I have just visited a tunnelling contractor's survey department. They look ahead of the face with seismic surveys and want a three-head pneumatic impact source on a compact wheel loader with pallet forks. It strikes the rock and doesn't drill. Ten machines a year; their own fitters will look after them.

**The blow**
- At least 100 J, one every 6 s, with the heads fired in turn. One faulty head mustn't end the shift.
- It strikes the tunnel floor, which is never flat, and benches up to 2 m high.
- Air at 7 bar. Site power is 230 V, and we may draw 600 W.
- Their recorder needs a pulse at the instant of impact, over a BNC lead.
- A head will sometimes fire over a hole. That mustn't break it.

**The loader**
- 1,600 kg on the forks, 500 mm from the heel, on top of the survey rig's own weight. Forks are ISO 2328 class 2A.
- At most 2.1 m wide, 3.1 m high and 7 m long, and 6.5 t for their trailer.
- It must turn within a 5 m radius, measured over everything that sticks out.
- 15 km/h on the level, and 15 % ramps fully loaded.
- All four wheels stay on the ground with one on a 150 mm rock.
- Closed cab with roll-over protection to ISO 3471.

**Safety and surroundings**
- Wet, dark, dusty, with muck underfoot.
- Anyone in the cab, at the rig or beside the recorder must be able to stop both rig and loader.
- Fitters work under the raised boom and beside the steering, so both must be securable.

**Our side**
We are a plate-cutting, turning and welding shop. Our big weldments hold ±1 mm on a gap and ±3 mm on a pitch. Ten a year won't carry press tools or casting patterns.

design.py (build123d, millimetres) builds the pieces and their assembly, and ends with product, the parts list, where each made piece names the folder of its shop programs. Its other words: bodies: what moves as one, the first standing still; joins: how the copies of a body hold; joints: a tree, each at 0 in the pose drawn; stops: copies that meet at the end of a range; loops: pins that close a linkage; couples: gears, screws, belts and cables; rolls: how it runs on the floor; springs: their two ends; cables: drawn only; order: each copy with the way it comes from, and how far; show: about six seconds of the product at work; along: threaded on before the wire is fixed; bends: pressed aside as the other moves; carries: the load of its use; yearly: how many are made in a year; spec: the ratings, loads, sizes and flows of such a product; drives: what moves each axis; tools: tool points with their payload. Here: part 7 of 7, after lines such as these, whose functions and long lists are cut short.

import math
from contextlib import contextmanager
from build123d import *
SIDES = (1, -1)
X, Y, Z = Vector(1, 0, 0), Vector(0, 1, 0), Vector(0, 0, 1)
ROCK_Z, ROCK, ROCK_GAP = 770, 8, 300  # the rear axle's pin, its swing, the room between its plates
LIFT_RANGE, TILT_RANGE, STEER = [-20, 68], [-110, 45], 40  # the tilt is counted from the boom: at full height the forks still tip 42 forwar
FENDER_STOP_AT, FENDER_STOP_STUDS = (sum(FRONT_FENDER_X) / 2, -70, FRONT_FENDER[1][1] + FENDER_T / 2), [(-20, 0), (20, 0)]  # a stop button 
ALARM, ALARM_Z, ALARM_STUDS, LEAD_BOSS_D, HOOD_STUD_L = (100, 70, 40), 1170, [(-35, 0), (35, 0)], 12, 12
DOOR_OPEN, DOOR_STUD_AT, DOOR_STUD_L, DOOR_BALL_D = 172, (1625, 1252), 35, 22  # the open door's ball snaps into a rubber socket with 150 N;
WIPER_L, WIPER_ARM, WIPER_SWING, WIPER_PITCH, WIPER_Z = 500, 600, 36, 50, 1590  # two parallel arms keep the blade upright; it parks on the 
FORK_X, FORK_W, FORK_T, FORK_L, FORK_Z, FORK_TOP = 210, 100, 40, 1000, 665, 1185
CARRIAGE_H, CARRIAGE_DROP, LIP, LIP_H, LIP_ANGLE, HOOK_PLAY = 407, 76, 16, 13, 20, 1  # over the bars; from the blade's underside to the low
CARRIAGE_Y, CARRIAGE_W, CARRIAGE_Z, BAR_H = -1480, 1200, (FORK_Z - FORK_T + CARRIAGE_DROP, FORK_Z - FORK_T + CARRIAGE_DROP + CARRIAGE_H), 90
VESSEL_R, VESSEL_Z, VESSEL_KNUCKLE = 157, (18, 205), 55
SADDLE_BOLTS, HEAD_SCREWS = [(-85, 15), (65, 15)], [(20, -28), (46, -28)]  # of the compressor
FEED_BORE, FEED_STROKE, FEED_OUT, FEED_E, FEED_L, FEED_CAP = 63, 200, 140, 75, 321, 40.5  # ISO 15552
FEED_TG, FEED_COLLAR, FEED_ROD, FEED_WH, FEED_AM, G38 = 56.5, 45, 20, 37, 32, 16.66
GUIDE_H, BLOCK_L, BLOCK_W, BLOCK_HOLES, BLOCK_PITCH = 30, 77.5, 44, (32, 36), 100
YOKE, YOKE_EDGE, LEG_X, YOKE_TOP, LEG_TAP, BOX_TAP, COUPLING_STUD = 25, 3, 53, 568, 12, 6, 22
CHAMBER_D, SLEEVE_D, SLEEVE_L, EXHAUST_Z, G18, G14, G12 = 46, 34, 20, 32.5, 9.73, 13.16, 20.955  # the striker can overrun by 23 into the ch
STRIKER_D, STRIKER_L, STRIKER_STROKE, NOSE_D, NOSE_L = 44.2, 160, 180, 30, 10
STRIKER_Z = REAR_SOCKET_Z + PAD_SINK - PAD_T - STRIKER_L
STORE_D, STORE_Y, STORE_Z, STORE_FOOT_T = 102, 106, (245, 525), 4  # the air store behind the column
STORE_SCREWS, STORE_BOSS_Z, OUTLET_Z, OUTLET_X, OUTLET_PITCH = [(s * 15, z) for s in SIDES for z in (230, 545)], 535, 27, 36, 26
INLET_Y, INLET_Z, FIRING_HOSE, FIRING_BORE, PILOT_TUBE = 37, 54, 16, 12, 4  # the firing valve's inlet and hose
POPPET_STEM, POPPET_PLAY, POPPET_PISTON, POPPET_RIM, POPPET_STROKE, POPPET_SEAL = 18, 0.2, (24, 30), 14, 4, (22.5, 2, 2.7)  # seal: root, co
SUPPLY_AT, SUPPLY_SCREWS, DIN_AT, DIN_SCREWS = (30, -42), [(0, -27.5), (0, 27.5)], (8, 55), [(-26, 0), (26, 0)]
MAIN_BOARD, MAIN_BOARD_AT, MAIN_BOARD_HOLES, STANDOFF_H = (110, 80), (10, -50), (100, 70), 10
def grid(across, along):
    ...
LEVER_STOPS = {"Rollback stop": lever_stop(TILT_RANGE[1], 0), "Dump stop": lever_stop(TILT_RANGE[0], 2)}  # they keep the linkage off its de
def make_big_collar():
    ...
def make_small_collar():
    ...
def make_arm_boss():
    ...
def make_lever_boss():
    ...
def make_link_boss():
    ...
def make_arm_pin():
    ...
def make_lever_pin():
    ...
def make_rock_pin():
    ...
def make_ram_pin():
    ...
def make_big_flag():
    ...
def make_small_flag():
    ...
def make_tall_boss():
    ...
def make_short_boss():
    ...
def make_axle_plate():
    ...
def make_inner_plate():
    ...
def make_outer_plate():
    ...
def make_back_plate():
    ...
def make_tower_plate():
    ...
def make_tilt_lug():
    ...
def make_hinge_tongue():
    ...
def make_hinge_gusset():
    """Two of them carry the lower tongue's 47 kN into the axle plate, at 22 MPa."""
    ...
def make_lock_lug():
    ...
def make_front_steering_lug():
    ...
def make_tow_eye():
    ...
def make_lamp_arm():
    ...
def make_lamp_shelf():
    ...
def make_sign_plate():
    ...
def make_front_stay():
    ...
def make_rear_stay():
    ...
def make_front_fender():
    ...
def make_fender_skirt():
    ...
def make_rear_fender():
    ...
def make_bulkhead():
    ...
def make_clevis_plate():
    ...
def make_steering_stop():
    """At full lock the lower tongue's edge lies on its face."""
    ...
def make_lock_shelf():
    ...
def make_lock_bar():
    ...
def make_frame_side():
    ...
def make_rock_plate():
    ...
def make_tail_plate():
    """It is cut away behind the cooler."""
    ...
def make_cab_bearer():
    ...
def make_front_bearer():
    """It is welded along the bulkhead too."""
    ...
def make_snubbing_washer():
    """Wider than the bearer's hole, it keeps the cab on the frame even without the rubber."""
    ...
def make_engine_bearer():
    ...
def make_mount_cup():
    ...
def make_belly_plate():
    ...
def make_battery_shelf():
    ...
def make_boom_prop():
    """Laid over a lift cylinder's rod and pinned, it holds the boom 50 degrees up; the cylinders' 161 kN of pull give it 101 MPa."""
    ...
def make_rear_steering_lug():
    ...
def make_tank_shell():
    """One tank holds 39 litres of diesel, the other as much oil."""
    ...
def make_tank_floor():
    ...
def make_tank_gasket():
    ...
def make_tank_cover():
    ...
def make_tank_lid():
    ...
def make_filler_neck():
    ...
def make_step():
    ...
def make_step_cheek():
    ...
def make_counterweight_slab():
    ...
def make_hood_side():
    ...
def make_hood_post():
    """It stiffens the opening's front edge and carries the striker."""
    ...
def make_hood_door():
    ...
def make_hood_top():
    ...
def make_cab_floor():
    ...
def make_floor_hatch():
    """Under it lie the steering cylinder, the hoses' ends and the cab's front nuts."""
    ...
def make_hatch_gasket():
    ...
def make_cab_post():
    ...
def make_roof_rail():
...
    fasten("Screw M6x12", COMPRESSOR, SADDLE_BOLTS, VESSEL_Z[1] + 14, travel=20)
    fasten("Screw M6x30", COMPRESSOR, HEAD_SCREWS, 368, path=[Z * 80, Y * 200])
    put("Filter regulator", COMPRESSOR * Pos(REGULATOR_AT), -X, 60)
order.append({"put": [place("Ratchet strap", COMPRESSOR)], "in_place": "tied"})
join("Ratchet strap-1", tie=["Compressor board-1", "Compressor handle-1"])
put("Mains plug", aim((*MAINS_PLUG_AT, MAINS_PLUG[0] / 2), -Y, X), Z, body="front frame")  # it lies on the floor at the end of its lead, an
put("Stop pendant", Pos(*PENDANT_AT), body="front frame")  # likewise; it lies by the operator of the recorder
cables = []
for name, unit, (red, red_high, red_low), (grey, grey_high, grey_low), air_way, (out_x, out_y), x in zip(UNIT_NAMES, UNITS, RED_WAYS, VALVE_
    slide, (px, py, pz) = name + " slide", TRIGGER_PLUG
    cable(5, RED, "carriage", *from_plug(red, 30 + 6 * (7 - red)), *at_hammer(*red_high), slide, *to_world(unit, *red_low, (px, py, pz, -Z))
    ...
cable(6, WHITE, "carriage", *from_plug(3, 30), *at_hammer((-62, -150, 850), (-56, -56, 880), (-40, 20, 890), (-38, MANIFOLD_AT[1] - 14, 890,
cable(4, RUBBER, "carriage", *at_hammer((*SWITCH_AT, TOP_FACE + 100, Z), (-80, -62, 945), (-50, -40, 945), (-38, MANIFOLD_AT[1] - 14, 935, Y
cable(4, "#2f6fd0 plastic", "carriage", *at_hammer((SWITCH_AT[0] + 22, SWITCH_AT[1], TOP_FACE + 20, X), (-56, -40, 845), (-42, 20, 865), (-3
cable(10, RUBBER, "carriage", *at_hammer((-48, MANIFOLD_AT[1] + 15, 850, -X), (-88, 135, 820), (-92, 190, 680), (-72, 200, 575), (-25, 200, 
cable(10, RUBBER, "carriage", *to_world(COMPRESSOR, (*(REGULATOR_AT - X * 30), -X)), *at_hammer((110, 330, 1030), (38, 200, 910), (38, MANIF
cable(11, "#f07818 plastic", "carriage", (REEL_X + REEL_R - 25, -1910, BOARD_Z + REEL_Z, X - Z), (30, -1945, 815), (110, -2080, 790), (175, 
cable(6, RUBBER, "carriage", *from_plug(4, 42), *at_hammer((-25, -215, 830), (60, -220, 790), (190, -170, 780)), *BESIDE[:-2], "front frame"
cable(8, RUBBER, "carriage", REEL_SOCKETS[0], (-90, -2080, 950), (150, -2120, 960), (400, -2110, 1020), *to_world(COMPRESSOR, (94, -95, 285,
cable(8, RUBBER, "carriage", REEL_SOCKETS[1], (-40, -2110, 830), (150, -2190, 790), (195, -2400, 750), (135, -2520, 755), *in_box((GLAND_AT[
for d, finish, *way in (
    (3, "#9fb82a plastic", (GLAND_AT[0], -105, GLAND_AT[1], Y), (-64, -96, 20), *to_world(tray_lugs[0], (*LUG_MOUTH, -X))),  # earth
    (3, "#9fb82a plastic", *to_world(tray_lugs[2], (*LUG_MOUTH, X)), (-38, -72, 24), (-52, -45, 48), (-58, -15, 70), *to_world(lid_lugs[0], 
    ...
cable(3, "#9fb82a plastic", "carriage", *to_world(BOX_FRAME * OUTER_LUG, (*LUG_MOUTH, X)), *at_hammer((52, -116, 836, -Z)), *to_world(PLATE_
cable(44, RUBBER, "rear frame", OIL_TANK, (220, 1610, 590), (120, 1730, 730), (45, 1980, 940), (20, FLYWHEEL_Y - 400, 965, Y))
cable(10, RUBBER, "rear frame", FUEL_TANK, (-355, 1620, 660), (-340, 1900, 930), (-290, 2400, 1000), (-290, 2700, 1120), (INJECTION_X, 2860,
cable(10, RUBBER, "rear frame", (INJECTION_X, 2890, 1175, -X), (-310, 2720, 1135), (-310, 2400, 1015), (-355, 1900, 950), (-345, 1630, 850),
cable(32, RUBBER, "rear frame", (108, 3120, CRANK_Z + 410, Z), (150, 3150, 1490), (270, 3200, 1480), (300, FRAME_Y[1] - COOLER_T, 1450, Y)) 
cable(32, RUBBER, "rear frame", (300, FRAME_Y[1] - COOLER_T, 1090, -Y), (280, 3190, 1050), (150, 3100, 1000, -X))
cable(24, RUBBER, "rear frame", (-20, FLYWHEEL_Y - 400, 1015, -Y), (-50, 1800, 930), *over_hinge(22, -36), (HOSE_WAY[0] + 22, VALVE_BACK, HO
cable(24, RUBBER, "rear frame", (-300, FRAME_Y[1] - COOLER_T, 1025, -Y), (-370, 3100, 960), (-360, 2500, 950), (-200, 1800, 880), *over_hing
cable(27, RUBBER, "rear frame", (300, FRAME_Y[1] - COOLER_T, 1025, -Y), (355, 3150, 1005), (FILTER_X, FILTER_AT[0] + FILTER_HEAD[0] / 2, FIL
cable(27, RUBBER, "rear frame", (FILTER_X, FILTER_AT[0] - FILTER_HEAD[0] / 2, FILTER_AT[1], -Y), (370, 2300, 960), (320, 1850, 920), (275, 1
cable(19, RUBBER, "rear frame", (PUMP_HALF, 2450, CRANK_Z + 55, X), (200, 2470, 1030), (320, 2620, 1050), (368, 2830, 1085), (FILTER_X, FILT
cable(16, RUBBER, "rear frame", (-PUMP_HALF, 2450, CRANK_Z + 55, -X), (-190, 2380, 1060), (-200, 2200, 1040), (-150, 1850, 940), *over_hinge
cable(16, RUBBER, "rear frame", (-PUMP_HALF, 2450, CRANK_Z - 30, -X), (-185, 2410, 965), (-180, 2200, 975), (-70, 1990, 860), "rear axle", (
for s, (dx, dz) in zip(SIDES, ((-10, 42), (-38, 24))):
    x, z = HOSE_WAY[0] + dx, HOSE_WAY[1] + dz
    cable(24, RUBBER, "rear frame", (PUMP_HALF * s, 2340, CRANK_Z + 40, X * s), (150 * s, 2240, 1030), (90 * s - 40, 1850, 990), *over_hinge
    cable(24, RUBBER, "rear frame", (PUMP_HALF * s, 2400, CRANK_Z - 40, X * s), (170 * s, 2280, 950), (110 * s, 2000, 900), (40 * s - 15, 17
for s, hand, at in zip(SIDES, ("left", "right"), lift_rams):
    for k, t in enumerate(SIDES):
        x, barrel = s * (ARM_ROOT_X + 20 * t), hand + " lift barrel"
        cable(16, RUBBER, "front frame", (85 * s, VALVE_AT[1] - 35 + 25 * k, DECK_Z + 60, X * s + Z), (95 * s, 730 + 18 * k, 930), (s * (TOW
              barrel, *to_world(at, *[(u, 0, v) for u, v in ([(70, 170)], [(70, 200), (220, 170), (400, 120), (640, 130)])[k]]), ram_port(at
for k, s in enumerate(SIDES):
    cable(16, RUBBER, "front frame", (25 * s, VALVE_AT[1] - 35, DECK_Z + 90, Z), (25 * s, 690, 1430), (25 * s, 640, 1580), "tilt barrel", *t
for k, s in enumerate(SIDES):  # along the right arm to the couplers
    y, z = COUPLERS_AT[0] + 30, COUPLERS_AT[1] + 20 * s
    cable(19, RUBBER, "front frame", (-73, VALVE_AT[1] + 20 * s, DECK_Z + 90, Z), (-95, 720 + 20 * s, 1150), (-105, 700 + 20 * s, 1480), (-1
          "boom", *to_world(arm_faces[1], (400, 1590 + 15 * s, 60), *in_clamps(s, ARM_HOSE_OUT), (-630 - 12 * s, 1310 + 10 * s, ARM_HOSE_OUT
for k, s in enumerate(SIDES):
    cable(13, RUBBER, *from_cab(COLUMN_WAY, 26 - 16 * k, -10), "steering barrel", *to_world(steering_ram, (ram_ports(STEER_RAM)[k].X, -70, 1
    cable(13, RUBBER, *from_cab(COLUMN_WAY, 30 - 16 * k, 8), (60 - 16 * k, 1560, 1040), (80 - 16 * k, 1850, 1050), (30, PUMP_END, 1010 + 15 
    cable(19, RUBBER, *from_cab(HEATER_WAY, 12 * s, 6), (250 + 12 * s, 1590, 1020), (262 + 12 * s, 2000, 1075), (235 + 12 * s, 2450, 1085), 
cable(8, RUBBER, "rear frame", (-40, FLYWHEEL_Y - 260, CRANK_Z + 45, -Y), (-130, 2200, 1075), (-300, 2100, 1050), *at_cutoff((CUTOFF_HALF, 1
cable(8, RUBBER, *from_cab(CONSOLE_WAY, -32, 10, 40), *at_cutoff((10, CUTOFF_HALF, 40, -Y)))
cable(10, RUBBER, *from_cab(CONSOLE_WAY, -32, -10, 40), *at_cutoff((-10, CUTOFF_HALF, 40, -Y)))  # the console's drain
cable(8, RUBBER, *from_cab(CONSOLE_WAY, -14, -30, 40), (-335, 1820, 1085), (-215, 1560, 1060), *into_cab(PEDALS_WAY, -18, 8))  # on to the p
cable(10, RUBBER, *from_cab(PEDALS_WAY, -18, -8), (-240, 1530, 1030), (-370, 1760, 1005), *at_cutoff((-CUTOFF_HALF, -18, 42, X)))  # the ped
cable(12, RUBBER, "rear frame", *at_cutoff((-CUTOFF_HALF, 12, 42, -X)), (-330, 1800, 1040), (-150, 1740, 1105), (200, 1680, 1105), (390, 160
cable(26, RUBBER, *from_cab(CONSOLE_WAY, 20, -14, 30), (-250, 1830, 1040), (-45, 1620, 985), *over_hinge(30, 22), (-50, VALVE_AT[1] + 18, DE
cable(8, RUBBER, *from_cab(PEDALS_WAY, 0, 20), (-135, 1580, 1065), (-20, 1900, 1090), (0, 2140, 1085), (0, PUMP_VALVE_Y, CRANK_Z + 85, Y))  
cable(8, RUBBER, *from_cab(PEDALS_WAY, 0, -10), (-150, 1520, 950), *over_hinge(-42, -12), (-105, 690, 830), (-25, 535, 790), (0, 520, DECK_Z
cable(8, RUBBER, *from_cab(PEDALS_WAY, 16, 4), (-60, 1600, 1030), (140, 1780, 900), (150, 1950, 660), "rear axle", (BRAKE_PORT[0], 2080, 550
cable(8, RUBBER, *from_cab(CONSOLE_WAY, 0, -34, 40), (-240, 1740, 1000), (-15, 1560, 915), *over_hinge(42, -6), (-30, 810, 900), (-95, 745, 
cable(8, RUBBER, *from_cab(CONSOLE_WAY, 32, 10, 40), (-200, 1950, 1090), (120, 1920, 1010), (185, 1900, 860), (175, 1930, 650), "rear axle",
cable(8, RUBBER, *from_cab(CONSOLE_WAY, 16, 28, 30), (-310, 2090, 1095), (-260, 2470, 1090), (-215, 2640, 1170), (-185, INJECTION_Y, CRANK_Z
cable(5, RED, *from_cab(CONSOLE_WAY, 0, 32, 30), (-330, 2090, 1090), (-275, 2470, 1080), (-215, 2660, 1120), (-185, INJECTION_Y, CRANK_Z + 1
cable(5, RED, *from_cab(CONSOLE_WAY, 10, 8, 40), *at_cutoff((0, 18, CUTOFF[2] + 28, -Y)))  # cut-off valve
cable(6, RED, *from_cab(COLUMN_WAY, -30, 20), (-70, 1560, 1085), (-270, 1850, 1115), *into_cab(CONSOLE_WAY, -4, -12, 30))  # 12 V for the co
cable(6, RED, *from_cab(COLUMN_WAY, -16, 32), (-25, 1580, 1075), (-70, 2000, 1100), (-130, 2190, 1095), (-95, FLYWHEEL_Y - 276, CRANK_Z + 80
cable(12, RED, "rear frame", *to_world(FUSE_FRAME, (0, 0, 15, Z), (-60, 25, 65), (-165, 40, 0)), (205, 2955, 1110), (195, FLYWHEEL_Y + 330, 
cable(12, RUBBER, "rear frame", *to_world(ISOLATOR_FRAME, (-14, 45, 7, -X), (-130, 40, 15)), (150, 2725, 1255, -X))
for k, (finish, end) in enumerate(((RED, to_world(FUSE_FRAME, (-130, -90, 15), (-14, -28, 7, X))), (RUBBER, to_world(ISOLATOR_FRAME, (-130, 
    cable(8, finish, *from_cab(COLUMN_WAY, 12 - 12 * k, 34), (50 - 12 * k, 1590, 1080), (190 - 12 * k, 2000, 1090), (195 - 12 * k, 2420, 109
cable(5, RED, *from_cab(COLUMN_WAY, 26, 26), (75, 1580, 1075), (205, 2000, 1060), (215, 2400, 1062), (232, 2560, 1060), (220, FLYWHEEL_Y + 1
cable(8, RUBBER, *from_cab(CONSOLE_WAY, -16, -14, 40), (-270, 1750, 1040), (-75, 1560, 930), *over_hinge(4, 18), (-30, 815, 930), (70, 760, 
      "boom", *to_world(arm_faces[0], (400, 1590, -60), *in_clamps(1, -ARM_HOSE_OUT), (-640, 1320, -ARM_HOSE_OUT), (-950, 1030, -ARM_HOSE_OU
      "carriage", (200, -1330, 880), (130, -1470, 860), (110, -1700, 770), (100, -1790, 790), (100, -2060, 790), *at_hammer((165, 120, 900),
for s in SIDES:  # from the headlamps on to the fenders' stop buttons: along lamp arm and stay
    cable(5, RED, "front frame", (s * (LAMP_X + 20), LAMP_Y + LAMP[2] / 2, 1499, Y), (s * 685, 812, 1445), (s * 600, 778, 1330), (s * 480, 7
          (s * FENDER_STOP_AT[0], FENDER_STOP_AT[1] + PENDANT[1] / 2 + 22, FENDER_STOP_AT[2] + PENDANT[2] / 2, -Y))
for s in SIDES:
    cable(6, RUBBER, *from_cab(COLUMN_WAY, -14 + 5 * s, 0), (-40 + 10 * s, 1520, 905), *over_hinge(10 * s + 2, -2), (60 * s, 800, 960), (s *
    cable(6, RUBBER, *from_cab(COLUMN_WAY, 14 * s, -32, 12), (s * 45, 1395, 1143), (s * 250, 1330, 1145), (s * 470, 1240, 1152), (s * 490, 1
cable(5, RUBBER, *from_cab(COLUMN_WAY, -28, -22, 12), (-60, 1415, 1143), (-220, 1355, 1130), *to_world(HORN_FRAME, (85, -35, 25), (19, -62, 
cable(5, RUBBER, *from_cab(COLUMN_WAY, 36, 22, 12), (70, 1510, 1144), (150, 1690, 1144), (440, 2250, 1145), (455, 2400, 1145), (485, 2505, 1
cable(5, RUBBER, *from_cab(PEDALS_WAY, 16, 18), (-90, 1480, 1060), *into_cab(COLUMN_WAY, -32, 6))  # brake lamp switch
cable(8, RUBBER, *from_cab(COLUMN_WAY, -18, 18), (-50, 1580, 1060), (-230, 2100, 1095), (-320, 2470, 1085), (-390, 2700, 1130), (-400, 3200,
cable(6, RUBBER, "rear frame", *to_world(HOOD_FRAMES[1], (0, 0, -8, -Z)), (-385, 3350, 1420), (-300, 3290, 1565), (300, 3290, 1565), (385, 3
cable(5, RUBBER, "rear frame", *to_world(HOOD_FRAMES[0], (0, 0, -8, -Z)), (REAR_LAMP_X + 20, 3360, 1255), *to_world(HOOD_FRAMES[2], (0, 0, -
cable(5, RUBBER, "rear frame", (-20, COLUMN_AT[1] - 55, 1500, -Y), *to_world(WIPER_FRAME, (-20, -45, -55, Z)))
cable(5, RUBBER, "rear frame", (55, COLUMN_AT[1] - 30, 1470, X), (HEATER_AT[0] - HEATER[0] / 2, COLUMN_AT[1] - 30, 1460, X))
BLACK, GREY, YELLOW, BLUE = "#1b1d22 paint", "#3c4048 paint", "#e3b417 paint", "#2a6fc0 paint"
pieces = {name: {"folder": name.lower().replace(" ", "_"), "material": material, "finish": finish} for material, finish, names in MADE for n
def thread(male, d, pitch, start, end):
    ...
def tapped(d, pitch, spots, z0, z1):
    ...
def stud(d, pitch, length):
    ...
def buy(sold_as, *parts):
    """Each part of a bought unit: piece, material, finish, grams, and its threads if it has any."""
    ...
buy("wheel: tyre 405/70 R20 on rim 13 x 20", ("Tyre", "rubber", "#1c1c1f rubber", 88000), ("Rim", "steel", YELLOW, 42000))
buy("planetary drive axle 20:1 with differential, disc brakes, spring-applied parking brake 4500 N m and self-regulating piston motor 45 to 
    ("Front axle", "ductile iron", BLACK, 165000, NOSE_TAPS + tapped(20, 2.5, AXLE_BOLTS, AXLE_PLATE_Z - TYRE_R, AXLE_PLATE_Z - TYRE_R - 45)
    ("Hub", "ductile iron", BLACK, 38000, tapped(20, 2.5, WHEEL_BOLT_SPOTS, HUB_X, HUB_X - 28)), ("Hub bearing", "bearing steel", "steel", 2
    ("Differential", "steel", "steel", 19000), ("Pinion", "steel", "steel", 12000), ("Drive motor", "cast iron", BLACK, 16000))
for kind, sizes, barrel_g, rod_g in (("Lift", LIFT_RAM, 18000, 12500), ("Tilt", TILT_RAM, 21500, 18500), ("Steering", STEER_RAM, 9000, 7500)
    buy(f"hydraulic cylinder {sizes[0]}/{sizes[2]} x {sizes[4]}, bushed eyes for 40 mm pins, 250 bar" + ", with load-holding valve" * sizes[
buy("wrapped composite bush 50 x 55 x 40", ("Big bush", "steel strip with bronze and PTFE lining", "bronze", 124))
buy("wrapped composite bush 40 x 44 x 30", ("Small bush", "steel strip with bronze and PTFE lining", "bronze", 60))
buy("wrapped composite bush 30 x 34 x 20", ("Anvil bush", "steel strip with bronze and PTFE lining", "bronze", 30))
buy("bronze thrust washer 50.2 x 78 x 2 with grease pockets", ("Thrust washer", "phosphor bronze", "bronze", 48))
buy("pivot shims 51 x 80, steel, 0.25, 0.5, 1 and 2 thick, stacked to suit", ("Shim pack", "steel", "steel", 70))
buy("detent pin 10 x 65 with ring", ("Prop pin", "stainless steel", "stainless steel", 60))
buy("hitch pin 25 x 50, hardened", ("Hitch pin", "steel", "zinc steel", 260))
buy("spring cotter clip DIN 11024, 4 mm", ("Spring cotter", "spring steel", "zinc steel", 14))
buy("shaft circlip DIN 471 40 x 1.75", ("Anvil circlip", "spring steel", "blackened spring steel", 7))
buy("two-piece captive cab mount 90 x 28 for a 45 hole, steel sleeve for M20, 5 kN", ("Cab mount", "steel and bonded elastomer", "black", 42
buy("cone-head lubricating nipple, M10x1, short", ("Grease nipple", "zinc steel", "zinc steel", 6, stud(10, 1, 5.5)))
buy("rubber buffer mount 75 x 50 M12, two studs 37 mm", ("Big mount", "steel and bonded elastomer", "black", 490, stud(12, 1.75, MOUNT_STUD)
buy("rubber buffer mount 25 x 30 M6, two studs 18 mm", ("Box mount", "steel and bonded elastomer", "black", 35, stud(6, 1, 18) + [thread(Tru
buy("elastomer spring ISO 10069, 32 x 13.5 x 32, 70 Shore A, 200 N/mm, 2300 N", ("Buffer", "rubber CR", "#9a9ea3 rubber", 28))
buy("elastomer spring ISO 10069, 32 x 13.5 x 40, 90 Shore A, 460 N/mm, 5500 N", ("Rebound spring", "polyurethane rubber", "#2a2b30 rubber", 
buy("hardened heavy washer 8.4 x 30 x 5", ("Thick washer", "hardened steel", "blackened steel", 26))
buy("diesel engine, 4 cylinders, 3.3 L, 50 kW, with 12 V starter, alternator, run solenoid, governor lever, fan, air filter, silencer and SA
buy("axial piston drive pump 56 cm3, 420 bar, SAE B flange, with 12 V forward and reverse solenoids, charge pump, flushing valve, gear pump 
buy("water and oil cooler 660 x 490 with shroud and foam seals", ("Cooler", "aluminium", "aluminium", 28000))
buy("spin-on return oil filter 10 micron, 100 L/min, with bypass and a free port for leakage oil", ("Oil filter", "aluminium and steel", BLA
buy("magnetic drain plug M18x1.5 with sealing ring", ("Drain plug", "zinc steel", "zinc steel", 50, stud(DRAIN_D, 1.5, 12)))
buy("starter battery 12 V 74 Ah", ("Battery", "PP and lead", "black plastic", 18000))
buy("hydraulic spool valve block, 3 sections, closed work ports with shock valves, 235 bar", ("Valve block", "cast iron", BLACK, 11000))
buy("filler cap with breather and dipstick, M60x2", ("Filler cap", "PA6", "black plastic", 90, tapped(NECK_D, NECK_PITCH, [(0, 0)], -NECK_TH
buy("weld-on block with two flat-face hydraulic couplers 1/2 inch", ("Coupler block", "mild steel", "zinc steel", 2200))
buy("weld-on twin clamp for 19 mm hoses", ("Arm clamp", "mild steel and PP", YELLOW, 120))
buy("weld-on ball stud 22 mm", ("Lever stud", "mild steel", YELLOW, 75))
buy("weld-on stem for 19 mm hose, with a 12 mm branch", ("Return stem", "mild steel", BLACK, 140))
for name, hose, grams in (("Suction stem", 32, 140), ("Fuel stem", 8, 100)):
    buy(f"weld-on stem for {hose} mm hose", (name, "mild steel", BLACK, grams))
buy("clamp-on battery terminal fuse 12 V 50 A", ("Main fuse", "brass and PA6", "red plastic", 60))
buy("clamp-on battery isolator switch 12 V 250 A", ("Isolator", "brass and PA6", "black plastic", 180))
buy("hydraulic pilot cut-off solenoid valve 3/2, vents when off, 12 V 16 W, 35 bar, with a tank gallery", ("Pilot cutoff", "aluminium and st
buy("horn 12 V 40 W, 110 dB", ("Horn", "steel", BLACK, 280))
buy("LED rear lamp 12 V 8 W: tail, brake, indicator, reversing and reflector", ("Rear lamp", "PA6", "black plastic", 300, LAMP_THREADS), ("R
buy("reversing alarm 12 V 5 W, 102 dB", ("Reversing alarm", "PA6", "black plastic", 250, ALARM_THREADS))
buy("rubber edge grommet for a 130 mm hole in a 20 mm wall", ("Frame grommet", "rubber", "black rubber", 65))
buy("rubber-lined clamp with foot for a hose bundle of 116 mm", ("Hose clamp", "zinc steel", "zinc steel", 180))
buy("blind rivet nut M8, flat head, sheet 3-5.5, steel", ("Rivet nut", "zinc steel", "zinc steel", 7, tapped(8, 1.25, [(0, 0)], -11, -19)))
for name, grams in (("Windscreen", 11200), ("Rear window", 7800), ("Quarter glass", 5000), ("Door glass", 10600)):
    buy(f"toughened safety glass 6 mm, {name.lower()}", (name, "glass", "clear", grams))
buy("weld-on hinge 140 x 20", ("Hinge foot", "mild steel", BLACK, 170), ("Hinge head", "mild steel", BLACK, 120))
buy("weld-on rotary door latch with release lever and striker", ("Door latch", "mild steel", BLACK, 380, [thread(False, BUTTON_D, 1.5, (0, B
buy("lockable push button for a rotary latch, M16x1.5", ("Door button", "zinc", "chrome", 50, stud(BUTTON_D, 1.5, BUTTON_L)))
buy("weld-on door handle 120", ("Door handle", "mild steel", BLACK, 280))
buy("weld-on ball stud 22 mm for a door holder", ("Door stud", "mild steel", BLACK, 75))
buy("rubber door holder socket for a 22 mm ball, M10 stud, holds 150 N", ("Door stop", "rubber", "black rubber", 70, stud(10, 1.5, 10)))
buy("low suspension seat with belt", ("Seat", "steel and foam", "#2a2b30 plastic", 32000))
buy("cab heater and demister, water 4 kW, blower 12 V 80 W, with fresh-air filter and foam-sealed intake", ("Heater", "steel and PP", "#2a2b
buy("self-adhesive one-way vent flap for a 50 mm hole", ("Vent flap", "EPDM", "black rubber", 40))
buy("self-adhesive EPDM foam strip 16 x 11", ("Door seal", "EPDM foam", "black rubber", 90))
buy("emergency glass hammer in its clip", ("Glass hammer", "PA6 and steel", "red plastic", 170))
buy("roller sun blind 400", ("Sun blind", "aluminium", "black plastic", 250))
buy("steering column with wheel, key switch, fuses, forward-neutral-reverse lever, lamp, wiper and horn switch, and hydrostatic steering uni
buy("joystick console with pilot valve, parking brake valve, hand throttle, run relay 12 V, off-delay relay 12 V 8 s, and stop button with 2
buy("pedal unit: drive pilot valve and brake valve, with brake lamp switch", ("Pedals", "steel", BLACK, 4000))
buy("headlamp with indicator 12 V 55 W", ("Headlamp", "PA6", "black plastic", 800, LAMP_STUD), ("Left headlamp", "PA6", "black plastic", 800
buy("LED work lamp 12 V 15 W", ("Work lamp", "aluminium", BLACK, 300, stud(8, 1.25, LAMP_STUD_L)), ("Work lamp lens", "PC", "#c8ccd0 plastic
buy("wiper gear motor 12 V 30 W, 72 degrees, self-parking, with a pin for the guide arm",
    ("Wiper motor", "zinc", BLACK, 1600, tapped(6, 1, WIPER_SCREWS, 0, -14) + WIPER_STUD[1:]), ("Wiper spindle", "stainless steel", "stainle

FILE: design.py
buy("sprung pantograph wiper arm 600 with 500 blade", ("Wiper", "stainless steel", BLACK, 260), ("Wiper link", "stainless steel", BLACK, 200), ("Wiper blade", "stainless steel", BLACK, 160))
buy("clamp-on mirror 254 x 142", ("Mirror", "PP", "black plastic", 500), ("Mirror glass", "glass", "chrome", 150))
buy("clamp-on LED beacon 12 V 20 W", ("Beacon base", "PA6", "black plastic", 300), ("Beacon dome", "PC", "#ff8a10 plastic", 150))
buy("pallet fork ISO 2328 class 2A, 100 x 40 x 1000", ("Fork", "forged steel", GREY, 46000, tapped(12, 1.75, [(0, FORK_T + LIP / 2)], FORK_TOP - FORK_Z, CARRIAGE_Z[1] - FORK_Z)))
buy("fork locking screw M12 with ring", ("Fork lock", "zinc steel", "zinc steel", 90, stud(12, 1.75, FORK_LOCK_L)))
buy("slot nut 8, M6", ("Slot nut", "zinc steel", "zinc steel", 10, tapped(6, 1, [(0, 0)], -1, -8.3)))
buy("air tank 12 L, 11 bar, with saddle, handle and feet", ("Vessel", "steel", "#a9adb4 paint", 8000, tapped(6, 1, SADDLE_BOLTS, VESSEL_Z[1] + 10, VESSEL_Z[1] + 1)),
    ("Compressor handle", "steel", BLACK, 400), ("Compressor foot", "rubber", "black rubber", 50))
buy("oil-free air compressor 230 V 450 W, 8 to 10 bar, with pressure switch, safety valve and thermal cut-out",
    ("Compressor motor", "steel", BLACK, 9000, tapped(6, 1, HEAD_SCREWS, 350, 332) + [thread(False, G14, 1.337, REGULATOR_AT + X * 30, REGULATOR_AT + X * 42)]), ("Compressor head", "aluminium", "aluminium", 600))
buy("air filter regulator G1/4, 0.5 to 8 bar", ("Filter regulator", "PA6", "black plastic", 200, [thread(True, G14, 1.337, X * 30, X * 39)]))
buy("ratchet strap 25 mm", ("Ratchet strap", "polyester webbing", "#d8404a fabric", 300))
buy("cable reel 230 V 16 A, three sockets, thermal cut-out", ("Reel drum", "PP", "#2f7fc4 plastic", 4200), ("Reel stand", "steel", "white paint", 700))
FEED_PORTS = [thread(False, G38, 1.337, (0, FEED_E / 2, z), (0, FEED_E / 2 - 10, z)) for z in FEED_PORT_ZS]
buy("ISO air cylinder 63 x 200, magnetic piston, 1870 N at 6 bar",
    ("Feed cylinder", "aluminium", "anodised aluminium", 1980, tapped(8, 1.25, grid(FEED_TG, FEED_TG), 0, -16) + tapped(8, 1.25, grid(FEED_TG, FEED_TG), -FEED_L, 16 - FEED_L) + FEED_PORTS),
    ("Feed rod", "chromed steel C45", "chrome", 920, [thread(True, 16, 1.5, Z * FEED_WH, Z * (FEED_WH + FEED_AM))]))
buy("reed switch 24 V with slot clip", ("Reed switch", "PA6", "black plastic", 5))
buy("floating rod coupling M16x1.5 to M12", ("Coupling", "zinc steel", "zinc steel", 330, stud(12, 1.75, COUPLING_STUD) + tapped(16, 1.5, [(0, 0)], COUPLING_H, COUPLING_H - 27)))
buy("push-in elbow G3/8, 8 mm tube, with one-way flow control, 10 bar", ("Air elbow", "brass", "nickel", 40, stud(G38, 1.337, 8)))
buy("push-in elbow G3/8, 8 mm tube, with flow control and pilot-operated check valve, 10 bar", ("Feed lock", "brass", "nickel", 90, stud(G38, 1.337, 8)))
buy("push-in elbow G3/8, 16 mm tube, with a branch for 4 mm tube, 10 bar", ("Inlet elbow", "brass and PBT", "black plastic", 60, stud(G38, 1.337, 8)))
buy("screw-in pneumatic solenoid valve 3/2, normally open, 15 mm, M5, 1.5 mm passage, 24 V DC 2.5 W", ("Pilot valve", "PBT and brass", "black plastic", 40, stud(5, 0.8, 4)))
buy("exhaust throttle with silencer M5", ("Throttle", "brass", "nickel", 5, stud(5, 0.8, 5)))
buy("compression spring 1.25 x 10 x 33, 8 coils, 4 N/mm", ("Valve spring", "stainless steel 304", "stainless steel", 3))
buy("quick exhaust valve G3/8, 12 mm passage, inlet G1/8, with silencer", ("Quick exhaust", "aluminium", "nickel", 45, stud(G38, 1.337, 9) + [thread(False, G18, 0.907, EXHAUST_INLET, EXHAUST_INLET + Y * 8)]))
buy("screw-in air pressure regulator G1/8 with free return flow, 4 mm tube, set to 1 bar", ("Return regulator", "brass and PBT", "nickel", 25, stud(G18, 0.907, 7)))
buy("air reservoir 2 L, 16 bar, G1/2, with feet and drain cock", ("Air store", "stainless steel", "stainless steel", 1500, tapped(G12, 1.814, [(0, STORE_Y)], STORE_BOSS_Z, STORE_Z[1] - 1)))
buy("swivel air distributor G1/2 with push-in ports, three for 16 mm and one for 10 mm tube", ("Distributor", "aluminium", "anodised aluminium", 220, stud(G12, 1.814, 10)))
buy("pneumatic valve manifold with RS-485 node and 8 inputs: three 5/3 exhaust middle, each with a pressure switch, soft start and dump valve, 24 V DC, 1 W a coil", ("Manifold", "aluminium", "#2a2b30 plastic", 900))
buy("air pressure switch 1 to 10 bar, 24 V, 4 mm tube", ("Pressure switch", "PA6", "#2f7d32 plastic", 80, stud(8, 1.25, 9)))
buy("eye bolt DIN580 M8, 140 kg", ("Eye bolt", "steel C15E", "#d8404a paint", 50, stud(8, 1.25, 13)))
buy("profile rail and two carriages 20, standard, 420 long, 17.8 kN", ("Rail", "hardened steel", "steel", 930), ("Guide block", "hardened steel", "steel", 300, tapped(5, 0.8, grid(*BLOCK_HOLES), GUIDE_H, GUIDE_H - 6)))
buy("piston guide tape 10 x 2, filled PTFE, cut to length", ("Wear band", "PTFE", "#6b5b4a plastic", 6))
buy("glide ring 45 x 41.9 x 3, carbon-filled PTFE, for dry air, 15 m/s", ("Piston seal", "PTFE", "#3a3a3a plastic", 1.3))
buy("self-adhesive EPDM foam strip 6 x 6", ("Lid seal", "EPDM foam", "black rubber", 4))
buy("PVC tape 15 mm", ("Barrel band", "PVC tape", "#5b8fc8 plastic", 3))
buy("piezo shock sensor, M6 stud", ("Shock sensor", "stainless steel", "stainless steel", 20, stud(6, 1, 7)))
buy("M12 x 1 flange socket, 8 poles, IP67, 30 V 2 A", ("Socket", "brass", "nickel", 14, stud(12, 1, 9) + tapped(12, 1, [(0, 0)], 12, 4)))
buy("circular plug M12 A, 8 pins, moulded, red", ("Red plug", "TPU", "#d8303a plastic", 18, stud(12, 1, 7)))
buy("circular plug M12 A, 8 pins, moulded, grey", ("Grey plug", "TPU", "#44464c plastic", 18, stud(12, 1, 7)))
buy("2.4 GHz aerial, M12 panel mount", ("Aerial", "TPU", "black plastic", 50, stud(12, 1, 9)))
buy("mushroom-head emergency stop switch, one-piece M22 body, 2 NC, 24 V", ("Stop button", "PA6", "red plastic", 50, stud(22, 1.5, 47)))
buy("fixing ring M22x1.5", ("Stop button nut", "PA6", "grey plastic", 4, tapped(22, 1.5, [(0, 0)], 0, 6)))
buy("sealed reset switch M12 x 1, push to make, 30 V 2 A", ("Reset button", "stainless steel", "#2a6fc0 plastic", 8, stud(12, 1, 12)))
buy("cable gland M16 with strain relief", ("Gland", "PA6", "grey plastic", 9, stud(16, 1.5, 12)))
buy("switch-mode supply 230 V to 24 V 2.2 A in a perforated case, fused", ("Power supply", "aluminium", "aluminium", 230, tapped(3, 0.5, SUPPLY_SCREWS, 0, 5)))
buy("circuit breaker 230 V 6 A with two-channel safety relay 12 V, three contacts, monitored reset, on rail", ("Safety unit", "PC V0", "#d8d8d0 plastic", 320, tapped(3, 0.5, DIN_SCREWS, 0, 7.5)))
buy("soft grommet for a 7 mm hole in a 3 mm wall, 4 mm lead", ("Lead grommet", "rubber", "black rubber", 0.4))
buy("mains plug with earth contacts and built-in residual-current breaker 30 mA, 230 V 16 A, IP44", ("Mains plug", "PA6", "black plastic", 230))
buy("emergency stop pendant switch, 2 NC, 24 V, with a BNC socket", ("Stop pendant", "PC", "#e3b417 plastic", 200))
buy("emergency stop switch in a sealed case with two M6 studs, 2 NC, 24 V", ("Fender stop", "PC", "#e3b417 plastic", 250, [thread(True, 6, 1, (*p, 0), (*p, -HOOD_STUD_L)) for p in FENDER_STOP_STUDS]))
buy("toothed lock washer DIN 6798 A 4.3", ("Earth lock washer", "zinc steel", "zinc steel", 0.2))
buy("crimped ring terminal lug M4, 1.5 mm2", ("Earth lug", "copper", "nickel", 0.8))
buy("aluminium spacer 6 x 3.2 x 3", ("Short spacer", "aluminium", "aluminium", 0.2))
buy("hexagon standoff M3 x 10", ("Standoff", "brass", "nickel", 1.6, tapped(3, 0.5, [(0, 0)], 0, STANDOFF_H)))
for name in ("Spring cotter", "Anvil circlip", "Piston seal", "Ratchet strap", "Barrel band"):
    pieces[name]["flexible"] = True
STANDARD = {"Bolt": "ISO4017", "Screw": "ISO4762", "Nut": "ISO4032", "Lock": "ISO7040", "Clinch": "CLINCH", "Washer": "ISO7089"}
pieces.update({name: {"bought": f"{STANDARD[name.split()[0]]} {name.split()[-1]}"} for name in places if name not in pieces and name.split()[0] in STANDARD})
pieces.update({"Thin nut M16": {"bought": "ISO4035 M16x1.5"}, "Thin nut M12": {"bought": "ISO4035 M12x1"}, "Barrel seal": {"bought": "ORING 50x2.5"}, "Anvil seal": {"bought": "ORING 30x2.5"}, "Valve seal": {"bought": "ORING 30x2.5"}, "Poppet seal": {"bought": "ORING 22x2"}, "Seal energiser": {"bought": "ORING 37x2.5"}})


def copies(name, piece):
    return [at * piece for at in places[name]]


if __name__ == "__main__":
    assembly = Compound(children=[
        *copies("Axle plate", make_axle_plate()),  # Axle plate
        *copies("Back plate", make_back_plate()),  # Back plate
        *copies("Hinge gusset", make_hinge_gusset()),  # Hinge gusset
        *copies("Inner plate", make_inner_plate()),  # Inner plate
        *copies("Tower plate", make_tower_plate()),  # Tower plate
        *copies("Tilt lug", make_tilt_lug()),  # Tilt lug
        *copies("Small collar", make_small_collar()),  # Small collar
        *copies("Short boss", make_short_boss()),  # Short boss
        *copies("Outer plate", make_outer_plate()),  # Outer plate
        *copies("Big collar", make_big_collar()),  # Big collar
        *copies("Tall boss", make_tall_boss()),  # Tall boss
        *copies("Front stay", make_front_stay()),  # Front stay
        *copies("Lamp arm", make_lamp_arm()),  # Lamp arm
        *copies("Lamp shelf", make_lamp_shelf()),  # Lamp shelf
        *copies("Tow eye", make_tow_eye()),  # Tow eye
        *copies("Sign plate", make_sign_plate()),  # Sign plate
        *copies("Washer M6", make_washer_m6()),  # Washer M6
        *copies("Screw M6x16", make_screw_m6x16()),  # Screw M6x16
        *copies("Lock nut M6", make_lock_nut_m6()),  # Lock nut M6
        *copies("Hinge tongue", make_hinge_tongue()),  # Hinge tongue
        *copies("Arm boss", make_arm_boss()),  # Arm boss
        *copies("Front steering lug", make_front_steering_lug()),  # Front steering lug
        *copies("Lock lug", make_lock_lug()),  # Lock lug
        *copies("Big bush", make_big_bush()),  # Big bush
        *copies("Thrust washer", make_thrust_washer()),  # Thrust washer
        *copies("Pinion", make_pinion()),  # Pinion
        *copies("Front axle", make_front_axle()),  # Front axle
        *copies("Differential", make_differential()),  # Differential
        *copies("Drive motor", make_drive_motor()),  # Drive motor
        *copies("Hub", make_hub()),  # Hub
        *copies("Half shaft", make_half_shaft()),  # Half shaft
        *copies("Hub bearing", make_hub_bearing()),  # Hub bearing
        *copies("Bolt M12x40", make_bolt_m12x40()),  # Bolt M12x40
        *copies("Bolt M20x60", make_bolt_m20x60()),  # Bolt M20x60
        *copies("Frame grommet", make_frame_grommet()),  # Frame grommet
        *copies("Hose clamp", make_hose_clamp()),  # Hose clamp
        *copies("Bolt M8x20", make_bolt_m8x20()),  # Bolt M8x20
        *copies("Valve block", make_valve_block()),  # Valve block
        *copies("Bolt M10x35", make_bolt_m10x35()),  # Bolt M10x35
        *copies("Front fender", make_front_fender()),  # Front fender
        *copies("Fender skirt", make_fender_skirt()),  # Fender skirt
        *copies("Bolt M8x16", make_bolt_m8x16()),  # Bolt M8x16
        *copies("Headlamp", make_headlamp()),  # Headlamp
        *copies("Headlamp lens", make_headlamp_lens()),  # Headlamp lens
        *copies("Indicator lens", make_indicator_lens()),  # Indicator lens
        *copies("Left headlamp", make_left_headlamp()),  # Left headlamp
        *copies("Bulkhead", make_bulkhead()),  # Bulkhead
        *copies("Clevis plate", make_clevis_plate()),  # Clevis plate
        *copies("Steering stop", make_steering_stop()),  # Steering stop
        *copies("Lock shelf", make_lock_shelf()),  # Lock shelf
        *copies("Frame side", make_frame_side()),  # Frame side
        *copies("Belly plate", make_belly_plate()),  # Belly plate
        *copies("Rear steering lug", make_rear_steering_lug()),  # Rear steering lug
        *copies("Rock plate", make_rock_plate()),  # Rock plate
        *copies("Engine bearer", make_engine_bearer()),  # Engine bearer
        *copies("Mount cup", make_mount_cup()),  # Mount cup
        *copies("Tail plate", make_tail_plate()),  # Tail plate
        *copies("Front bearer", make_front_bearer()),  # Front bearer
        *copies("Cab bearer", make_cab_bearer()),  # Cab bearer
        *copies("Rear stay", make_rear_stay()),  # Rear stay
        *copies("Tank shell", make_tank_shell()),  # Tank shell
        *copies("Tank floor", make_tank_floor()),  # Tank floor
        *copies("Tank lid", make_tank_lid()),  # Tank lid
        *copies("Filler neck", make_filler_neck()),  # Filler neck
        *copies("Suction stem", make_suction_stem()),  # Suction stem
        *copies("Return stem", make_return_stem()),  # Return stem
        *copies("Fuel stem", make_fuel_stem()),  # Fuel stem
        *copies("Step", make_step()),  # Step
        *copies("Step cheek", make_step_cheek()),  # Step cheek
        *copies("Tank gasket", make_tank_gasket()),  # Tank gasket
        *copies("Tank cover", make_tank_cover()),  # Tank cover
        *copies("Drain plug", make_drain_plug()),  # Drain plug
        *copies("Filler cap", make_filler_cap()),  # Filler cap
        *copies("Steering barrel", make_steering_barrel()),  # Steering barrel
        *copies("Steering rod", make_steering_rod()),  # Steering rod
        *copies("Ram pin", make_ram_pin()),  # Ram pin
        *copies("Small flag", make_small_flag()),  # Small flag
        *copies("Bolt M10x20", make_bolt_m10x20()),  # Bolt M10x20
        *copies("Grease nipple", make_grease_nipple()),  # Grease nipple
        *copies("Rear axle", make_rear_axle()),  # Rear axle
        *copies("Shim pack", make_shim_pack()),  # Shim pack
        *copies("Rock pin", make_rock_pin()),  # Rock pin
        *copies("Big flag", make_big_flag()),  # Big flag
        *copies("Counterweight slab", make_counterweight_slab()),  # Counterweight slab
        *copies("Oil filter", make_oil_filter()),  # Oil filter
        *copies("Pilot cutoff", make_pilot_cutoff()),  # Pilot cutoff
        *copies("Horn", make_horn()),  # Horn
        *copies("Boom prop", make_boom_prop()),  # Boom prop
        *copies("Prop pin", make_prop_pin()),  # Prop pin
        *copies("Big mount", make_big_mount()),  # Big mount
        *copies("Lock nut M12", make_lock_nut_m12()),  # Lock nut M12
        *copies("Engine", make_engine()),  # Engine
        *copies("Pumps", make_pumps()),  # Pumps
        *copies("Cooler", make_cooler()),  # Cooler
        *copies("Battery shelf", make_battery_shelf()),  # Battery shelf
        *copies("Hood top", make_hood_top()),  # Hood top
        *copies("Hood side", make_hood_side()),  # Hood side
        *copies("Hood post", make_hood_post()),  # Hood post
        *copies("Hinge foot", make_hinge_foot()),  # Hinge foot
        *copies("Hinge head", make_hinge_head()),  # Hinge head
        *copies("Hood door", make_hood_door()),  # Hood door
        *copies("Door striker", make_door_striker()),  # Door striker
        *copies("Door latch", make_door_latch()),  # Door latch
        *copies("Door button", make_door_button()),  # Door button
        *copies("Rear lamp", make_rear_lamp()),  # Rear lamp
        *copies("Rear lens", make_rear_lens()),  # Rear lens
        *copies("Reversing alarm", make_reversing_alarm()),  # Reversing alarm
        *copies("Rear fender", make_rear_fender()),  # Rear fender
        *copies("Arm pin", make_arm_pin()),  # Arm pin
        *copies("Lock bar", make_lock_bar()),  # Lock bar
        *copies("Hitch pin", make_hitch_pin()),  # Hitch pin
        *copies("Spring cotter", make_spring_cotter()),  # Spring cotter
        *copies("Tyre", make_tyre()),  # Tyre
        *copies("Rim", make_rim()),  # Rim
        *copies("Bolt M20x35", make_bolt_m20x35()),  # Bolt M20x35
        *copies("Cab mount", make_cab_mount()),  # Cab mount

        *copies("Cab floor", make_cab_floor()),  # Cab floor
        *copies("Cab post", make_cab_post()),  # Cab post
        *copies("Roof rail", make_roof_rail()),  # Roof rail
        *copies("Brow rail", make_brow_rail()),  # Brow rail
        *copies("Cross rail", make_cross_rail()),  # Cross rail
        *copies("Roof plate", make_roof_plate()),  # Roof plate
        *copies("Front panel", make_front_panel()),  # Front panel
        *copies("Rear panel", make_rear_panel()),  # Rear panel
        *copies("Sill rail", make_sill_rail()),  # Sill rail
        *copies("Waist rail", make_waist_rail()),  # Waist rail
        *copies("Quarter panel", make_quarter_panel()),  # Quarter panel
        *copies("Sill panel", make_sill_panel()),  # Sill panel
        *copies("Bolt M20x130", make_bolt_m20x130()),  # Bolt M20x130
        *copies("Console", make_console()),  # Console
        *copies("Seat", make_seat()),  # Seat
        *copies("Pedals", make_pedals()),  # Pedals
        *copies("Steering column", make_steering_column()),  # Steering column
        *copies("Wiper motor", make_wiper_motor()),  # Wiper motor
        *copies("Wiper spindle", make_wiper_spindle()),  # Wiper spindle
        *copies("Heater", make_heater()),  # Heater
        *copies("Door frame", make_door_frame()),  # Door frame
        *copies("Window frame", make_window_frame()),  # Window frame
        *copies("Door stud", make_door_stud()),  # Door stud
        *copies("Door rail", make_door_rail()),  # Door rail
        *copies("Door handle", make_door_handle()),  # Door handle
        *copies("Post rail", make_post_rail()),  # Post rail
        *copies("Mirror arm", make_mirror_arm()),  # Mirror arm
        *copies("Beacon pole", make_beacon_pole()),  # Beacon pole
        *copies("Windscreen", make_windscreen()),  # Windscreen
        *copies("Rear window", make_rear_window()),  # Rear window
        *copies("Rivet nut", make_rivet_nut()),  # Rivet nut
        *copies("Sun blind", make_sun_blind()),  # Sun blind
        *copies("Glass hammer", make_glass_hammer()),  # Glass hammer
        *copies("Screw M4x8", make_screw_m4x8()),  # Screw M4x8
        *copies("Vent flap", make_vent_flap()),  # Vent flap
        *copies("Hatch gasket", make_hatch_gasket()),  # Hatch gasket
        *copies("Floor hatch", make_floor_hatch()),  # Floor hatch
        *copies("Door seal", make_door_seal()),  # Door seal
        *copies("Quarter glass", make_quarter_glass()),  # Quarter glass
        *copies("Door glass", make_door_glass()),  # Door glass
        *copies("Mirror", make_mirror()),  # Mirror
        *copies("Mirror glass", make_mirror_glass()),  # Mirror glass
        *copies("Work lamp", make_work_lamp()),  # Work lamp
        *copies("Work lamp lens", make_work_lamp_lens()),  # Work lamp lens
        *copies("Door stop", make_door_stop()),  # Door stop
        *copies("Wiper", make_wiper()),  # Wiper
        *copies("Wiper link", make_wiper_link()),  # Wiper link
        *copies("Wiper blade", make_wiper_blade()),  # Wiper blade
        *copies("Roof cap", make_roof_cap()),  # Roof cap
        *copies("Beacon base", make_beacon_base()),  # Beacon base
        *copies("Beacon dome", make_beacon_dome()),  # Beacon dome
        *copies("Rebound rubber", make_rebound_rubber()),  # Rebound rubber
        *copies("Snubbing washer", make_snubbing_washer()),  # Snubbing washer
        *copies("Lock nut M20", make_lock_nut_m20()),  # Lock nut M20
        *copies("Battery", make_battery()),  # Battery
        *copies("Main fuse", make_main_fuse()),  # Main fuse
        *copies("Isolator", make_isolator()),  # Isolator
        *copies("Lift barrel", make_lift_barrel()),  # Lift barrel
        *copies("Lift rod", make_lift_rod()),  # Lift rod
        *copies("Cross tube", make_cross_tube()),  # Cross tube
        *copies("Lever bracket", make_lever_bracket()),  # Lever bracket
        *copies("Rollback stop", make_rollback_stop()),  # Rollback stop
        *copies("Dump stop", make_dump_stop()),  # Dump stop
        *copies("Lift lug", make_lift_lug()),  # Lift lug
        *copies("Arm core", make_arm_core()),  # Arm core
        *copies("Arm skin", make_arm_skin()),  # Arm skin
        *copies("Tube cap", make_tube_cap()),  # Tube cap
        *copies("Arm clamp", make_arm_clamp()),  # Arm clamp
        *copies("Coupler block", make_coupler_block()),  # Coupler block
        *copies("Lever plate", make_lever_plate()),  # Lever plate
        *copies("Upper web", make_upper_web()),  # Upper web
        *copies("Lower web", make_lower_web()),  # Lower web
        *copies("Lever stud", make_lever_stud()),  # Lever stud
        *copies("Lever boss", make_lever_boss()),  # Lever boss
        *copies("Lever pin", make_lever_pin()),  # Lever pin
        *copies("Tilt barrel", make_tilt_barrel()),  # Tilt barrel
        *copies("Tilt rod", make_tilt_rod()),  # Tilt rod
        *copies("Tilt link", make_tilt_link()),  # Tilt link
        *copies("Link boss", make_link_boss()),  # Link boss
        *copies("Small bush", make_small_bush()),  # Small bush
        *copies("Top tube", make_top_tube()),  # Top tube
        *copies("Link ear", make_link_ear()),  # Link ear
        *copies("Carriage rib", make_carriage_rib()),  # Carriage rib
        *copies("Bar stiffener", make_bar_stiffener()),  # Bar stiffener
        *copies("Hook plate", make_hook_plate()),  # Hook plate
        *copies("Top bar", make_top_bar()),  # Top bar
        *copies("Bottom bar", make_bottom_bar()),  # Bottom bar
        *copies("Upright", make_upright()),  # Upright
        *copies("Fork", make_fork()),  # Fork
        *copies("Fork lock", make_fork_lock()),  # Fork lock
        *copies("Screw M10x20", make_screw_m10x20()),  # Screw M10x20
        *copies("Cross beam", make_cross_beam()),  # Cross beam
        *copies("Stringer", make_stringer()),  # Stringer
        *copies("Short stringer", make_short_stringer()),  # Short stringer
        *copies("Short bar", make_short_bar()),  # Short bar
        *copies("Crush sleeve", make_crush_sleeve()),  # Crush sleeve
        *copies("Cheek", make_cheek()),  # Cheek
        *copies("Hammer bracket", make_hammer_bracket()),  # Hammer bracket
        *copies("Bolt M10x120", make_bolt_m10x120()),  # Bolt M10x120
        *copies("Clamp strap", make_clamp_strap()),  # Clamp strap
        *copies("Lock nut M10", make_lock_nut_m10()),  # Lock nut M10
        *copies("Column", make_column()),  # Column
        *copies("Column cap", make_column_cap()),  # Column cap
        *copies("Column pad", make_column_pad()),  # Column pad
        *copies("Gusset", make_gusset()),  # Gusset
        *copies("Guide block", make_guide_block()),  # Guide block
        *copies("Rail", make_rail()),  # Rail
        *copies("Screw M5x16", make_screw_m5x16()),  # Screw M5x16
        *copies("Lower flange", make_lower_flange()),  # Lower flange
        *copies("Trigger leg", make_trigger_leg()),  # Trigger leg
        *copies("Plain leg", make_plain_leg()),  # Plain leg
        *copies("Upper flange", make_upper_flange()),  # Upper flange
        *copies("Yoke bar", make_yoke_bar()),  # Yoke bar
        *copies("Saddle", make_saddle()),  # Saddle
        *copies("Screw M6x35", make_screw_m6x35()),  # Screw M6x35
        *copies("Coupling", make_coupling()),  # Coupling
        *copies("Screw M5x10", make_screw_m5x10()),  # Screw M5x10
        *copies("Rear cap", make_rear_cap()),  # Rear cap
        *copies("Rest pad", make_rest_pad()),  # Rest pad
        *copies("Throttle", make_throttle()),  # Throttle
        *copies("Valve body", make_valve_body()),  # Valve body
        *copies("Valve spring", make_valve_spring()),  # Valve spring
        *copies("Poppet", make_poppet()),  # Poppet
        *copies("Poppet seal", make_poppet_seal()),  # Poppet seal
        *copies("Valve seal", make_valve_seal()),  # Valve seal
        *copies("Inlet elbow", make_inlet_elbow()),  # Inlet elbow
        *copies("Pilot valve", make_pilot_valve()),  # Pilot valve
        *copies("Screw M6x50", make_screw_m6x50()),  # Screw M6x50
        *copies("Barrel", make_barrel()),  # Barrel
        *copies("Barrel seal", make_barrel_seal()),  # Barrel seal
        *copies("Barrel band", make_barrel_band()),  # Barrel band
        *copies("Striker", make_striker()),  # Striker
        *copies("Wear band", make_wear_band()),  # Wear band
        *copies("Seal energiser", make_seal_energiser()),  # Seal energiser
        *copies("Piston seal", make_piston_seal()),  # Piston seal
        *copies("Front cap", make_front_cap()),  # Front cap
        *copies("Anvil bush", make_anvil_bush()),  # Anvil bush
        *copies("Anvil seal", make_anvil_seal()),  # Anvil seal
        *copies("Quick exhaust", make_quick_exhaust()),  # Quick exhaust
        *copies("Return regulator", make_return_regulator()),  # Return regulator
        *copies("Mount plate", make_mount_plate()),  # Mount plate
        *copies("Rebound spring", make_rebound_spring()),  # Rebound spring
        *copies("Thick washer", make_thick_washer()),  # Thick washer
        *copies("Bolt M8x110", make_bolt_m8x110()),  # Bolt M8x110
        *copies("Bolt M6x90", make_bolt_m6x90()),  # Bolt M6x90
        *copies("Anvil", make_anvil()),  # Anvil
        *copies("Shoe", make_shoe()),  # Shoe
        *copies("Anvil cushion", make_anvil_cushion()),  # Anvil cushion
        *copies("Thrust plate", make_thrust_plate()),  # Thrust plate
        *copies("Anvil circlip", make_anvil_circlip()),  # Anvil circlip
        *copies("Shock sensor", make_shock_sensor()),  # Shock sensor
        *copies("Buffer", make_buffer()),  # Buffer
        *copies("Lock nut M8", make_lock_nut_m8()),  # Lock nut M8
        *copies("Trigger box", make_trigger_box()),  # Trigger box
        *copies("Short spacer", make_short_spacer()),  # Short spacer
        *copies("Trigger board", make_trigger_board()),  # Trigger board
        *copies("Screw M3x12", make_screw_m3x12()),  # Screw M3x12
        *copies("Socket", make_socket()),  # Socket
        *copies("Lead grommet", make_lead_grommet()),  # Lead grommet
        *copies("Trigger gasket", make_trigger_gasket()),  # Trigger gasket
        *copies("Trigger lid", make_trigger_lid()),  # Trigger lid
        *copies("Screw M3x8", make_screw_m3x8()),  # Screw M3x8
        *copies("Red plug", make_red_plug()),  # Red plug
        *copies("Air store", make_air_store()),  # Air store
        *copies("Distributor", make_distributor()),  # Distributor
        *copies("Top plate", make_top_plate()),  # Top plate
        *copies("Screw M8x20", make_screw_m8x20()),  # Screw M8x20
        *copies("Earth lock washer", make_earth_lock_washer()),  # Earth lock washer
        *copies("Earth lug", make_earth_lug()),  # Earth lug
        *copies("Screw M4x12", make_screw_m4x12()),  # Screw M4x12
        *copies("Feed cylinder", make_feed_cylinder()),  # Feed cylinder
        *copies("Feed rod", make_feed_rod()),  # Feed rod
        *copies("Reed switch", make_reed_switch()),  # Reed switch
        *copies("Thin nut M16", make_thin_nut_m16()),  # Thin nut M16
        *copies("Feed lock", make_feed_lock()),  # Feed lock
        *copies("Air elbow", make_air_elbow()),  # Air elbow
        *copies("Screw M8x25", make_screw_m8x25()),  # Screw M8x25
        *copies("Manifold", make_manifold()),  # Manifold
        *copies("Screw M6x25", make_screw_m6x25()),  # Screw M6x25
        *copies("Eye bolt", make_eye_bolt()),  # Eye bolt
        *copies("Pressure switch", make_pressure_switch()),  # Pressure switch
        *copies("Box tray", make_box_tray()),  # Box tray
        *copies("Clinch nut M3", make_clinch_nut_m3()),  # Clinch nut M3
        *copies("Box mount", make_box_mount()),  # Box mount
        *copies("Gland", make_gland()),  # Gland
        *copies("Aerial", make_aerial()),  # Aerial
        *copies("Thin nut M12", make_thin_nut_m12()),  # Thin nut M12
        *copies("Stop button", make_stop_button()),  # Stop button
        *copies("Stop button nut", make_stop_button_nut()),  # Stop button nut
        *copies("Screw M4x16", make_screw_m4x16()),  # Screw M4x16
        *copies("Nut M4", make_nut_m4()),  # Nut M4
        *copies("Power supply", make_power_supply()),  # Power supply
        *copies("Safety unit", make_safety_unit()),  # Safety unit
        *copies("Screw M3x6", make_screw_m3x6()),  # Screw M3x6
        *copies("Box lid", make_box_lid()),  # Box lid
        *copies("Lid seal", make_lid_seal()),  # Lid seal
        *copies("Reset button", make_reset_button()),  # Reset button
        *copies("Standoff", make_standoff()),  # Standoff
        *copies("Main board", make_main_board()),  # Main board
        *copies("Grey plug", make_grey_plug()),  # Grey plug
        *copies("Tie plate", make_tie_plate()),  # Tie plate
        *copies("Bolt M12x30", make_bolt_m12x30()),  # Bolt M12x30
        *copies("Deck profile", make_deck_profile()),  # Deck profile
        *copies("Slot nut", make_slot_nut()),  # Slot nut
        *copies("Screw M8x50", make_screw_m8x50()),  # Screw M8x50
        *copies("Compressor board", make_compressor_board()),  # Compressor board
        *copies("Reel stand", make_reel_stand()),  # Reel stand
        *copies("Reel drum", make_reel_drum()),  # Reel drum
        *copies("Screw M6x12", make_screw_m6x12()),  # Screw M6x12
        *copies("Vessel", make_vessel()),  # Vessel
        *copies("Compressor handle", make_compressor_handle()),  # Compressor handle
        *copies("Compressor foot", make_compressor_foot()),  # Compressor foot
        *copies("Compressor motor", make_compressor_motor()),  # Compressor motor
        *copies("Compressor head", make_compressor_head()),  # Compressor head
        *copies("Screw M6x30", make_screw_m6x30()),  # Screw M6x30
        *copies("Filter regulator", make_filter_regulator()),  # Filter regulator
        *copies("Ratchet strap", make_ratchet_strap()),  # Ratchet strap
        *copies("Mains plug", make_mains_plug()),  # Mains plug
        *copies("Stop pendant", make_stop_pendant()),  # Stop pendant
        *copies("Fender stop", make_fender_stop()),  # Fender stop
    ])

STRIKES = [move for name in UNIT_NAMES for move in ({"move": {name + " poppet": POPPET_STROKE, name + " striker": STRIKER_STROKE}, "seconds": 0.15}, {"move": {name + " poppet": 0, name + " striker": 0}, "seconds": 0.3})]

product = {
    "name": "Three-head pneumatic seismic impact source on a wheel loader",
    "yearly": 10,
    "pieces": pieces,
    "bodies": bodies,
    "joins": joins,
    "joints": joints,
    "loops": loops,
    "couples": couples,
    "drives": drives,
    "tools": tools,
    "stops": [{"joint": "axle rocking", "at": s * ROCK, "between": ["Rear axle-1", wall]} for s, wall in zip(SIDES, walls[::-1])]
    + [{"joint": "steering", "at": -s * STEER, "between": ["Hinge tongue-1", stop]} for s, stop in zip(SIDES, steering_stops)]
    + [{"joint": "tilt", "at": angle, "between": ["Lever plate-1", stop + "-1"]} for angle, stop in zip(TILT_RANGE[::-1], LEVER_STOPS)]
    + [{"joint": "door", "at": 0, "between": [door, fronts[0]]}, {"joint": "door", "at": DOOR_OPEN, "between": ["Door stud-1", "Door stop-1"]}]
    + stops,
    "springs": springs,
    "bends": [["Door stop-1", "Door stud-1"]],
    "rolls": {"along": [0, -1, 0], "wheels": wheels},
    "cables": cables,
    "order": order,
    "show": [
        *STRIKES,
        {"move": {name + " feed": -FEED_OUT for name in UNIT_NAMES}, "seconds": 0.8},
        {"move": {"lift": 30, "tilt": -30}, "seconds": 1.2},
        {"move": {"roll": 800, "wiper": 2 * WIPER_SWING}, "seconds": 1},
        {"move": {"steering": 20, "wiper": 0}, "seconds": 0.7},
        {"move": {"steering": 0, "lift": 0, "tilt": 0}, "seconds": 1.2},
        {"move": {name + " feed": 0 for name in UNIT_NAMES}, "seconds": 0.6},
        *STRIKES[:2],
    ],
    "carries": [{"on": ["Seat-1"], "newtons": 1000}],
    "spec": {
        "grams": 5900000,
        "volts": 230,
        "watts": 600,
        "loads": [{"in": "Barrel-1", "bar": 8}, {"on": "Fork-1", "newtons": 7850, "way": [0, 0, -1], "at": tools[0]["at"]}],
        "flows": [{"of": "air", "bar": 7, "in": list((UNITS[0] * INLET_FRAME * Pos(INLET_MOUTH - Y * 4)).position), "out": list((UNITS[0] * Pos(0, 0, STRIKER_Z + STRIKER_L + 2)).position),
                   "open": {"front poppet": POPPET_STROKE}, "shut": {"front poppet": 0}, "bore": FIRING_BORE}],
    },
}
